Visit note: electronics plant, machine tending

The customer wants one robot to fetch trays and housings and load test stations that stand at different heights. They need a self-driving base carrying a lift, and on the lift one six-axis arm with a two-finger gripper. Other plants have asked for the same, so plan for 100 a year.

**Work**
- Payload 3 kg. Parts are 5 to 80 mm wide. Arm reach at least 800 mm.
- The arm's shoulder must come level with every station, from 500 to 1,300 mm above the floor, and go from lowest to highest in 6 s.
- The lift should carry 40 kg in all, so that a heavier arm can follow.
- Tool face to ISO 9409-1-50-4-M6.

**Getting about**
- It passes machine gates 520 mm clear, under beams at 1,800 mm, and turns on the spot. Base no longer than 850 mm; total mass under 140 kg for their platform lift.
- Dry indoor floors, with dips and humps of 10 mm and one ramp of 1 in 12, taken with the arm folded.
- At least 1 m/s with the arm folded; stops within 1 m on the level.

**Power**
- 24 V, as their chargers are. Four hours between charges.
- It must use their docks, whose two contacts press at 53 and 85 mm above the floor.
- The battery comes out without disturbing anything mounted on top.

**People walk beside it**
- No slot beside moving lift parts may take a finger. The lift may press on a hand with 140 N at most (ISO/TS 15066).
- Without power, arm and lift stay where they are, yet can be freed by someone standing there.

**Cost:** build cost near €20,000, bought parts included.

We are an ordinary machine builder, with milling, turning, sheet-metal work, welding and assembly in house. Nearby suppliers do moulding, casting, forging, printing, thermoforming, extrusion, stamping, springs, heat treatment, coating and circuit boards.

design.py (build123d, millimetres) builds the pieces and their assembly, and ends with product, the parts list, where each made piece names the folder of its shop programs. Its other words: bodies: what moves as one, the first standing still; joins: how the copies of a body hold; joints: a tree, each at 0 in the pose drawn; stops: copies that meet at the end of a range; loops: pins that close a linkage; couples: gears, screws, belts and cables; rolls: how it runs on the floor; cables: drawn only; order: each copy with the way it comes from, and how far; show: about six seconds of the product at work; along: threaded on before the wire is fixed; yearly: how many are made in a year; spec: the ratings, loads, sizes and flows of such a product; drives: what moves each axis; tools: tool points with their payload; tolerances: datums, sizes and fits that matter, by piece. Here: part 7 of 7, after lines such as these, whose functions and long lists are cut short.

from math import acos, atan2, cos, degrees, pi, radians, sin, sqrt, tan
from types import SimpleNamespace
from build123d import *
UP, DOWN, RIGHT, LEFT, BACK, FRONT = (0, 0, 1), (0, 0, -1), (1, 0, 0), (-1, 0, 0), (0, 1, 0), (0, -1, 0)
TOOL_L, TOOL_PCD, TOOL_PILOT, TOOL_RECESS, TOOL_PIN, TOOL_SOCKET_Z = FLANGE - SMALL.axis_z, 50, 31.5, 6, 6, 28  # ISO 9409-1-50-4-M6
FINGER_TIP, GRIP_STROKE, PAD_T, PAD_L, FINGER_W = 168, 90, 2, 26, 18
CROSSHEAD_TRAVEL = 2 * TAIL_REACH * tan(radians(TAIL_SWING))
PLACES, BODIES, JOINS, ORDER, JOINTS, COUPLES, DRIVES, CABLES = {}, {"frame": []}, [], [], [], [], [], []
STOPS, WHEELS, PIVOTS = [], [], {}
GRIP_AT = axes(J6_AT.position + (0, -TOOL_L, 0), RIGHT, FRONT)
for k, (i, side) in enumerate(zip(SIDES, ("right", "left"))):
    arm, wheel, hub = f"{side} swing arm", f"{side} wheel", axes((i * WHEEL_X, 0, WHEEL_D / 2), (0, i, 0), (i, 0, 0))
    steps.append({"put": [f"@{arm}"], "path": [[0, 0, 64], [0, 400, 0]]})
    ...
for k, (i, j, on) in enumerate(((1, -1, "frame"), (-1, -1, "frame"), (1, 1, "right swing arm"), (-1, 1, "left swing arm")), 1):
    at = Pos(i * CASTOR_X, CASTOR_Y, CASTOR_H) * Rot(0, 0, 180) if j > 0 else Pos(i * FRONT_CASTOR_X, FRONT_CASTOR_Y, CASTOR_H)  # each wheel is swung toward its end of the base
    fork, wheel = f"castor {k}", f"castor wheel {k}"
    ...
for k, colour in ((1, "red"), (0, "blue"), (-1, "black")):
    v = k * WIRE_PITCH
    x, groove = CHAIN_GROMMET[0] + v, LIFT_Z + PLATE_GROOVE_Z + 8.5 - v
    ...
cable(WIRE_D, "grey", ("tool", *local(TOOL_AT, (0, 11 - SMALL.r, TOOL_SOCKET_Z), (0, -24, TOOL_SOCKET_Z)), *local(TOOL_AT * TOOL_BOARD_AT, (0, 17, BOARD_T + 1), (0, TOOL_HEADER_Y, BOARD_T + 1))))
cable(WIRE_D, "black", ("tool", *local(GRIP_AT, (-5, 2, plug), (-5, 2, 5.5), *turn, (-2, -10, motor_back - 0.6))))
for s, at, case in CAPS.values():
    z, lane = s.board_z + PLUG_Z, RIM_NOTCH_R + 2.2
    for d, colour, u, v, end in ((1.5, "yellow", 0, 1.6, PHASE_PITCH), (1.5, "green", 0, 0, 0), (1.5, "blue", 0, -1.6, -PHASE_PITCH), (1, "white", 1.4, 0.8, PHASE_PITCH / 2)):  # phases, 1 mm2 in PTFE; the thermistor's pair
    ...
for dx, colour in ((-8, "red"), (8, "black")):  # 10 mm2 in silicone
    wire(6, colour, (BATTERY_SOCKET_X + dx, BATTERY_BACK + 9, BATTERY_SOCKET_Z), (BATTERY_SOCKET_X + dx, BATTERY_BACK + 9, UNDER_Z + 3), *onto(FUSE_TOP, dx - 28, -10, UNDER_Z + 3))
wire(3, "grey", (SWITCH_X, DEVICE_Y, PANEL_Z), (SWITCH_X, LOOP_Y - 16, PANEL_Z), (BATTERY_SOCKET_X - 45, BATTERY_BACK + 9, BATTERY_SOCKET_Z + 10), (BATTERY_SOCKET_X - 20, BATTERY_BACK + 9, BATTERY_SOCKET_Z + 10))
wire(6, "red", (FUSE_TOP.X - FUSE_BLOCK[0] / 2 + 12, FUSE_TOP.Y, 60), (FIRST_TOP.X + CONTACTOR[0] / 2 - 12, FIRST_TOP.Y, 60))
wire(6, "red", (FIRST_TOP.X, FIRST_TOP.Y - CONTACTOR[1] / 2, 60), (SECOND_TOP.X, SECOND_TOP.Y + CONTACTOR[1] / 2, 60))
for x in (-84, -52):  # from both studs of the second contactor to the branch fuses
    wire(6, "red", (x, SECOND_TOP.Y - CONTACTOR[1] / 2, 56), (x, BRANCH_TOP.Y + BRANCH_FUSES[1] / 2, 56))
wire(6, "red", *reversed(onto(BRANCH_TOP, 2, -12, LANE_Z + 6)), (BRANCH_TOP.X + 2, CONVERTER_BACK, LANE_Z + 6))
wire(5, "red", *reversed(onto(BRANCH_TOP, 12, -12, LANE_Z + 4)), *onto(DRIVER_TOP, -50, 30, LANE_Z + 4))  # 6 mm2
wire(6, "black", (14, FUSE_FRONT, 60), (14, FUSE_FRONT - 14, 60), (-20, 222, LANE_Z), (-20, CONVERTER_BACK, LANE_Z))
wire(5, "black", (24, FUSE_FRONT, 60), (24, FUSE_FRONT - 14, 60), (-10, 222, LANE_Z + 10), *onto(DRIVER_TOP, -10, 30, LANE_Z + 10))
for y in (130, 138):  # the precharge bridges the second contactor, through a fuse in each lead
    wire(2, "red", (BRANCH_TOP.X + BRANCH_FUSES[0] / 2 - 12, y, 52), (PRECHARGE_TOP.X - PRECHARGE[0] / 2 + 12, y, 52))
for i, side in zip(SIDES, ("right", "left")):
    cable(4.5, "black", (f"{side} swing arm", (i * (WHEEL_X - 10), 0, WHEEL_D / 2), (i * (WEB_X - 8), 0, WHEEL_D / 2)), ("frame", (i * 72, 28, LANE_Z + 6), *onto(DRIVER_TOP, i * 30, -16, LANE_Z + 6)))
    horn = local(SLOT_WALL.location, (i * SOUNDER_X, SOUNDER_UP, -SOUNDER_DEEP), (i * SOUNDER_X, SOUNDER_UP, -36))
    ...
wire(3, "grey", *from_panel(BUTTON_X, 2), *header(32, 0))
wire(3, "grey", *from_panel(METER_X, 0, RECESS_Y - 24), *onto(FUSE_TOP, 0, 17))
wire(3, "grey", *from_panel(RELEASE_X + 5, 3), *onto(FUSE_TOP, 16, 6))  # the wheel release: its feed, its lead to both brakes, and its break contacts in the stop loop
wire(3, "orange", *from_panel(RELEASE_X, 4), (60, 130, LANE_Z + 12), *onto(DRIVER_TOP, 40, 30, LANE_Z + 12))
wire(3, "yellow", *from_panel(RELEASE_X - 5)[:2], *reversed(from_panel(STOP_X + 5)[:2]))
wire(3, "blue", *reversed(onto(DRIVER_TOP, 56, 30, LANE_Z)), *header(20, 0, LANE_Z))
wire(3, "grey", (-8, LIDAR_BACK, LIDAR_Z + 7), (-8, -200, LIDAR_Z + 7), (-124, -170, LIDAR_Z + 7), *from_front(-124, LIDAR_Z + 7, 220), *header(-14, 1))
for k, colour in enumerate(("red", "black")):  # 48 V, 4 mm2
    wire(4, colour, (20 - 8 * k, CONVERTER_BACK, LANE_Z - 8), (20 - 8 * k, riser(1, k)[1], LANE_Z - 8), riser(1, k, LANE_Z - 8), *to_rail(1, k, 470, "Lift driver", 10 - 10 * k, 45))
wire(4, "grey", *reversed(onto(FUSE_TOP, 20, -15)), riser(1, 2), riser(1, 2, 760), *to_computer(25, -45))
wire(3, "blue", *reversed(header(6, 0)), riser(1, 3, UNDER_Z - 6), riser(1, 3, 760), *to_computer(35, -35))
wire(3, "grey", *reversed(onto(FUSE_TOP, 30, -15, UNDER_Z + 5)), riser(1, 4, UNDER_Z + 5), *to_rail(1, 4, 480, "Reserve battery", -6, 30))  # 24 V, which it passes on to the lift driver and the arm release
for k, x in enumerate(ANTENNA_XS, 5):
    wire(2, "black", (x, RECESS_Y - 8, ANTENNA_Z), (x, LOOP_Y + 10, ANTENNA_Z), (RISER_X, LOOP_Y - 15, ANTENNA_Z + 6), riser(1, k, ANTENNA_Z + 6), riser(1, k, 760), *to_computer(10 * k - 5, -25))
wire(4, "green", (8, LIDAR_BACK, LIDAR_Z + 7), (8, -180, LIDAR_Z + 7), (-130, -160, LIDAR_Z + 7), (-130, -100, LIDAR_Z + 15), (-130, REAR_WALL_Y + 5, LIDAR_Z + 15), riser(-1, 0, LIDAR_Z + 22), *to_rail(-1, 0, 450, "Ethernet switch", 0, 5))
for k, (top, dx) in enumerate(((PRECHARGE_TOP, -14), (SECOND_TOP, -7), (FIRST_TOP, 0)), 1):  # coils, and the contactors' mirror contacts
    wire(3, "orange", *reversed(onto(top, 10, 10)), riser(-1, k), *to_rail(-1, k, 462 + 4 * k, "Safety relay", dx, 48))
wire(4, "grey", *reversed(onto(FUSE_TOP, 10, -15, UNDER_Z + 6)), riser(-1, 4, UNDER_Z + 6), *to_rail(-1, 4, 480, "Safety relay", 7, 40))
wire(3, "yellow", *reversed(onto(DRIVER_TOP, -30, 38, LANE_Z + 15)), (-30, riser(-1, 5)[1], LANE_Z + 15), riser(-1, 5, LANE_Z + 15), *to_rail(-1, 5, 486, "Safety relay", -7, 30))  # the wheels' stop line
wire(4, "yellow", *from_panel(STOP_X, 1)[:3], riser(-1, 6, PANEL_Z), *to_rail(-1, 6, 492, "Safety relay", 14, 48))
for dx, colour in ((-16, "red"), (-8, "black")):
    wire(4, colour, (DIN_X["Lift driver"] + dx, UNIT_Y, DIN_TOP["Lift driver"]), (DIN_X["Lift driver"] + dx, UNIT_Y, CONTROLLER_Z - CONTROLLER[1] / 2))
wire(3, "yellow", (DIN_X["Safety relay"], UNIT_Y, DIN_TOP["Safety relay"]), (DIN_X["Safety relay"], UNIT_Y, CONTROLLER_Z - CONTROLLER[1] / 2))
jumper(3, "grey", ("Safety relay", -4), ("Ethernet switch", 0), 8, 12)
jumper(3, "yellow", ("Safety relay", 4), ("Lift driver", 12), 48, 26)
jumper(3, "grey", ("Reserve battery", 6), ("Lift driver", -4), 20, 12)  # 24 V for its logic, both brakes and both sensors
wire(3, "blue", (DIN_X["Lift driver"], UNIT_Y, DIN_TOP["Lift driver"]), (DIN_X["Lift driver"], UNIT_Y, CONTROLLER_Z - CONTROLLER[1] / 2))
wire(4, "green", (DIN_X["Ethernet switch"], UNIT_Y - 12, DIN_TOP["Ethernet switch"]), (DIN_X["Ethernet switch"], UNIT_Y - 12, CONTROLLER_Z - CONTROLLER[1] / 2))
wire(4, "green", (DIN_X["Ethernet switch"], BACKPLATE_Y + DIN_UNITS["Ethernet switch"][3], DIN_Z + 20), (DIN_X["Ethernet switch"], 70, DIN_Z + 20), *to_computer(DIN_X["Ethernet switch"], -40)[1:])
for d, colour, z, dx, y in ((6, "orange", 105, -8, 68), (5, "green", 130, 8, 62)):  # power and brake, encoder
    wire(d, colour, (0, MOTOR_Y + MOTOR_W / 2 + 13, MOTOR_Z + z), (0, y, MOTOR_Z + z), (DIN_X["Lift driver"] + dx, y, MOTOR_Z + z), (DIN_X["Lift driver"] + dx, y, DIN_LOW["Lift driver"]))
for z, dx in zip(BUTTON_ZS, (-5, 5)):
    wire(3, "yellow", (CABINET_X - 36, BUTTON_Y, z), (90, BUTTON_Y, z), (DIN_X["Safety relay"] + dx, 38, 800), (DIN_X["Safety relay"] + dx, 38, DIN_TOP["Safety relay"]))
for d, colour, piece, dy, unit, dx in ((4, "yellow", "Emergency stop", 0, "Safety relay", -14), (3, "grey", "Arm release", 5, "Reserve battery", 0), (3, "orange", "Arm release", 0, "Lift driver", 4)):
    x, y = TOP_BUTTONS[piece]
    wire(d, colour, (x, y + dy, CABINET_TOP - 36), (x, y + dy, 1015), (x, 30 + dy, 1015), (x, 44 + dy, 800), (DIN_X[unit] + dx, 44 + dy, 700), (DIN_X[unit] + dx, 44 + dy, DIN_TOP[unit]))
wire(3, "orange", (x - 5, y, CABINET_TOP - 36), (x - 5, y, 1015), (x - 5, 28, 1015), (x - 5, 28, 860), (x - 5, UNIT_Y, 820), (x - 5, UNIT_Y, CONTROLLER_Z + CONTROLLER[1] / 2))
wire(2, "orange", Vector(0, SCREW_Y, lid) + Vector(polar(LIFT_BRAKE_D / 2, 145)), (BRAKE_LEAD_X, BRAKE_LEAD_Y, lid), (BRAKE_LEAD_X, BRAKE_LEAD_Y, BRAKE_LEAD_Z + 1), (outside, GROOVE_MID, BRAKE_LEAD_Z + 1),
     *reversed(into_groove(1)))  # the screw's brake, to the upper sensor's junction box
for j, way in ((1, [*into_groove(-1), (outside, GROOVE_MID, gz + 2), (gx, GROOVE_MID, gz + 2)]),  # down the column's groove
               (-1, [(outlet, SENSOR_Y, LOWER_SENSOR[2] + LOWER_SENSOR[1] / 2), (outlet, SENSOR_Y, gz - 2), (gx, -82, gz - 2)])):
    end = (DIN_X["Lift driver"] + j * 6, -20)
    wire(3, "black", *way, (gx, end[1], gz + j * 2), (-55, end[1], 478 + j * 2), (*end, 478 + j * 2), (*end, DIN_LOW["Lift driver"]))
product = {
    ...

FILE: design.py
    # 24 V (20 to 29.2), 100 A: battery to fuse block; the key switch works the pack's on-off input, and its plug is the service disconnect. Always on from the fuses:
    #     computer (5 A, with both antennas), safety relay, Ethernet switch, hold line (5 A), reserve battery (5 A, for the arm release and the lift driver's 24 V input), wheel release (3 A), meter (1 A),
    #     charging socket (15 A), and the base board (15 A, 2.5 mm2).
    # The base board makes 12 V for the lidar and both LED strips, drives both sounders and reads the power button. It switches in the dock contacts (8 A)
    #     once a charger is found, and out again when its shunt reads under 0.3 A.
    # 24 V switched, 82 A: two contactors in series feed the branch fuses: 70 A for the converter (52 A, 10 mm2), 50 A for the wheel driver (2 x 15 A, 6 mm2; phases, encoder
    #     and brake in one cable through each axle), and 10 A in each of the precharge's leads (5 A, 1.5 mm2).
    # 24 V at the lift driver, 1.2 A: its logic, both limit sensors, and one brake output each for the motor's brake (orange cable) and the screw's (black cable).
    #     It closes both brakes if the motor's load vanishes.
    # 48 V, 25 A: the converter feeds the lift driver's bridge (11 A; motor in the orange cable, encoder in the green) and the arm controller, which sends 48 V (held to 14 A,
    #     15 A fuse, 1.5 mm2), CAN and the hold line (24 V, 1.4 A, 3 A fuse) through the drag chain and the socket in the arm's foot to the six joint boards and the tool board in turn.
    # Each joint board drives its motor (three phases, 14 A, 21 A peak) from a link of 360 uF with a 51 V clamp, watches a thermistor in the winding and one under its switches,
    #     and reads both nonius rings absolutely with chips on its underside. Its logic, its gate drivers and its brake (0.17 A) are fed by the hold line alone,
    #     so a motor that is driven backward can't keep them alive. In J1 to J3 a gap pad takes the switches' 2.5 W to the cap, with 13 K between them.
    # The tool board ends the bus, and gives 48 V (2 A fuse), 24 V (0.5 A fuse) and CAN to the gripper's plug in the flange's bore and to the M8 socket beside it.
    # Stop: both emergency stops and the red button break both channels of the safety relay. Its instant contacts are wired to the stop inputs of wheel driver, lift driver and
    #     arm controller, which brake by themselves, whatever the computer does: the base stands after 1.3 s and 0.85 m from 1.3 m/s, at the 1 m/s2 that its tyres bear. After 1.5 s the relay drops both
    #     contactors, the precharge, the lift driver's enable and the hold line, so that the brakes of wheels, lift and arm close. The green button resets it only if both
    #     mirror contacts have closed; the first contactor and the precharge come in 0.5 s before the second. The arm controller passes the hold line on last, once it has 48 V,
    #     so that no joint board takes a start or a reset for a release.
    # Release without drive power, from the 24 V that is always on (the robot shuts down with a tenth of its charge left, and a charger on the socket serves too):
    #     the key on the rear panel breaks the stop loop and opens both wheel brakes. The selector on the cabinet, while it is held, feeds the hold line or the lift driver's
    #     release input. A joint board that wakes without 48 V shorts its windings and opens its brake, and so does the lift driver: the arm is moved by hand, or sinks
    #     at 10 deg/s, and the carriage sinks at 14 mm/s. With the main battery flat, the selector's second contacts start the reserve battery, which then feeds
    #     the selector and the lift driver from its own cells for as long as the selector is held.
    # Against crushing: the lift driver holds the carriage to 140 N over its weight, and to 30 mm/s in the last 100 mm at either end, by its safely limited torque and speed.
    # Against tipping: the side line through castor and rocker lies 154 mm from the middle; with the lift up and 3 kg stretched out, the 123 kg stand at 90 mm, 620 mm high.
    #     The joints' 180 deg/s are for a folded arm. The arm controller has the lift's height by CAN and the base's tilt from the inertial sensor; it holds every point of the arm
    #     to 1 m/s, and cuts speed, braking and side reach so that the zero-moment point stays within 125 mm. Stretched out, J1 is left 52 deg/s and 2 rad/s2 (120 mm),
    #     and the brakes closing at that speed rock the base by 0.6 deg of the 5.9 that it has. The base drives at 0.3 m/s at most, and on level floors only, unless the arm is folded.
    "cables": CABLES,
    "tolerances": {"Tool flange": {"features": [{"at": [TOOL_PILOT / 2, 0, TOOL_L - TOOL_RECESS / 2], "size": "H7"}]}},  # ISO 9409-1
    "rolls": {"along": FRONT, "wheels": WHEELS},
    "tools": [{"on": "Palm-1", "at": list((GRIP_AT * Pos(0, 0, FINGER_TIP - PAD_L / 2)).position), "payload_kg": 3}],
    "show": [{"move": {"roll": 400, "lift": -500, "J2": -25, "J3": 45, "J4": -20}, "seconds": 2},
             {"move": {"J1": 40, "J2": -30, "J3": 100, "J4": -70, "J5": -35, "J6": -40}, "seconds": 1.5},
             {"move": {"grip": CROSSHEAD_TRAVEL}, "seconds": 0.9},
             {"move": {"lift": 100, "J1": 0, "J2": 0, "J3": 0, "J4": 0, "J5": 0, "J6": 90}, "seconds": 2.4}],
    "spec": {"grams": 110000, "volts": 24, "mates": [["Tool flange-1", "PCD 50"]]},
}
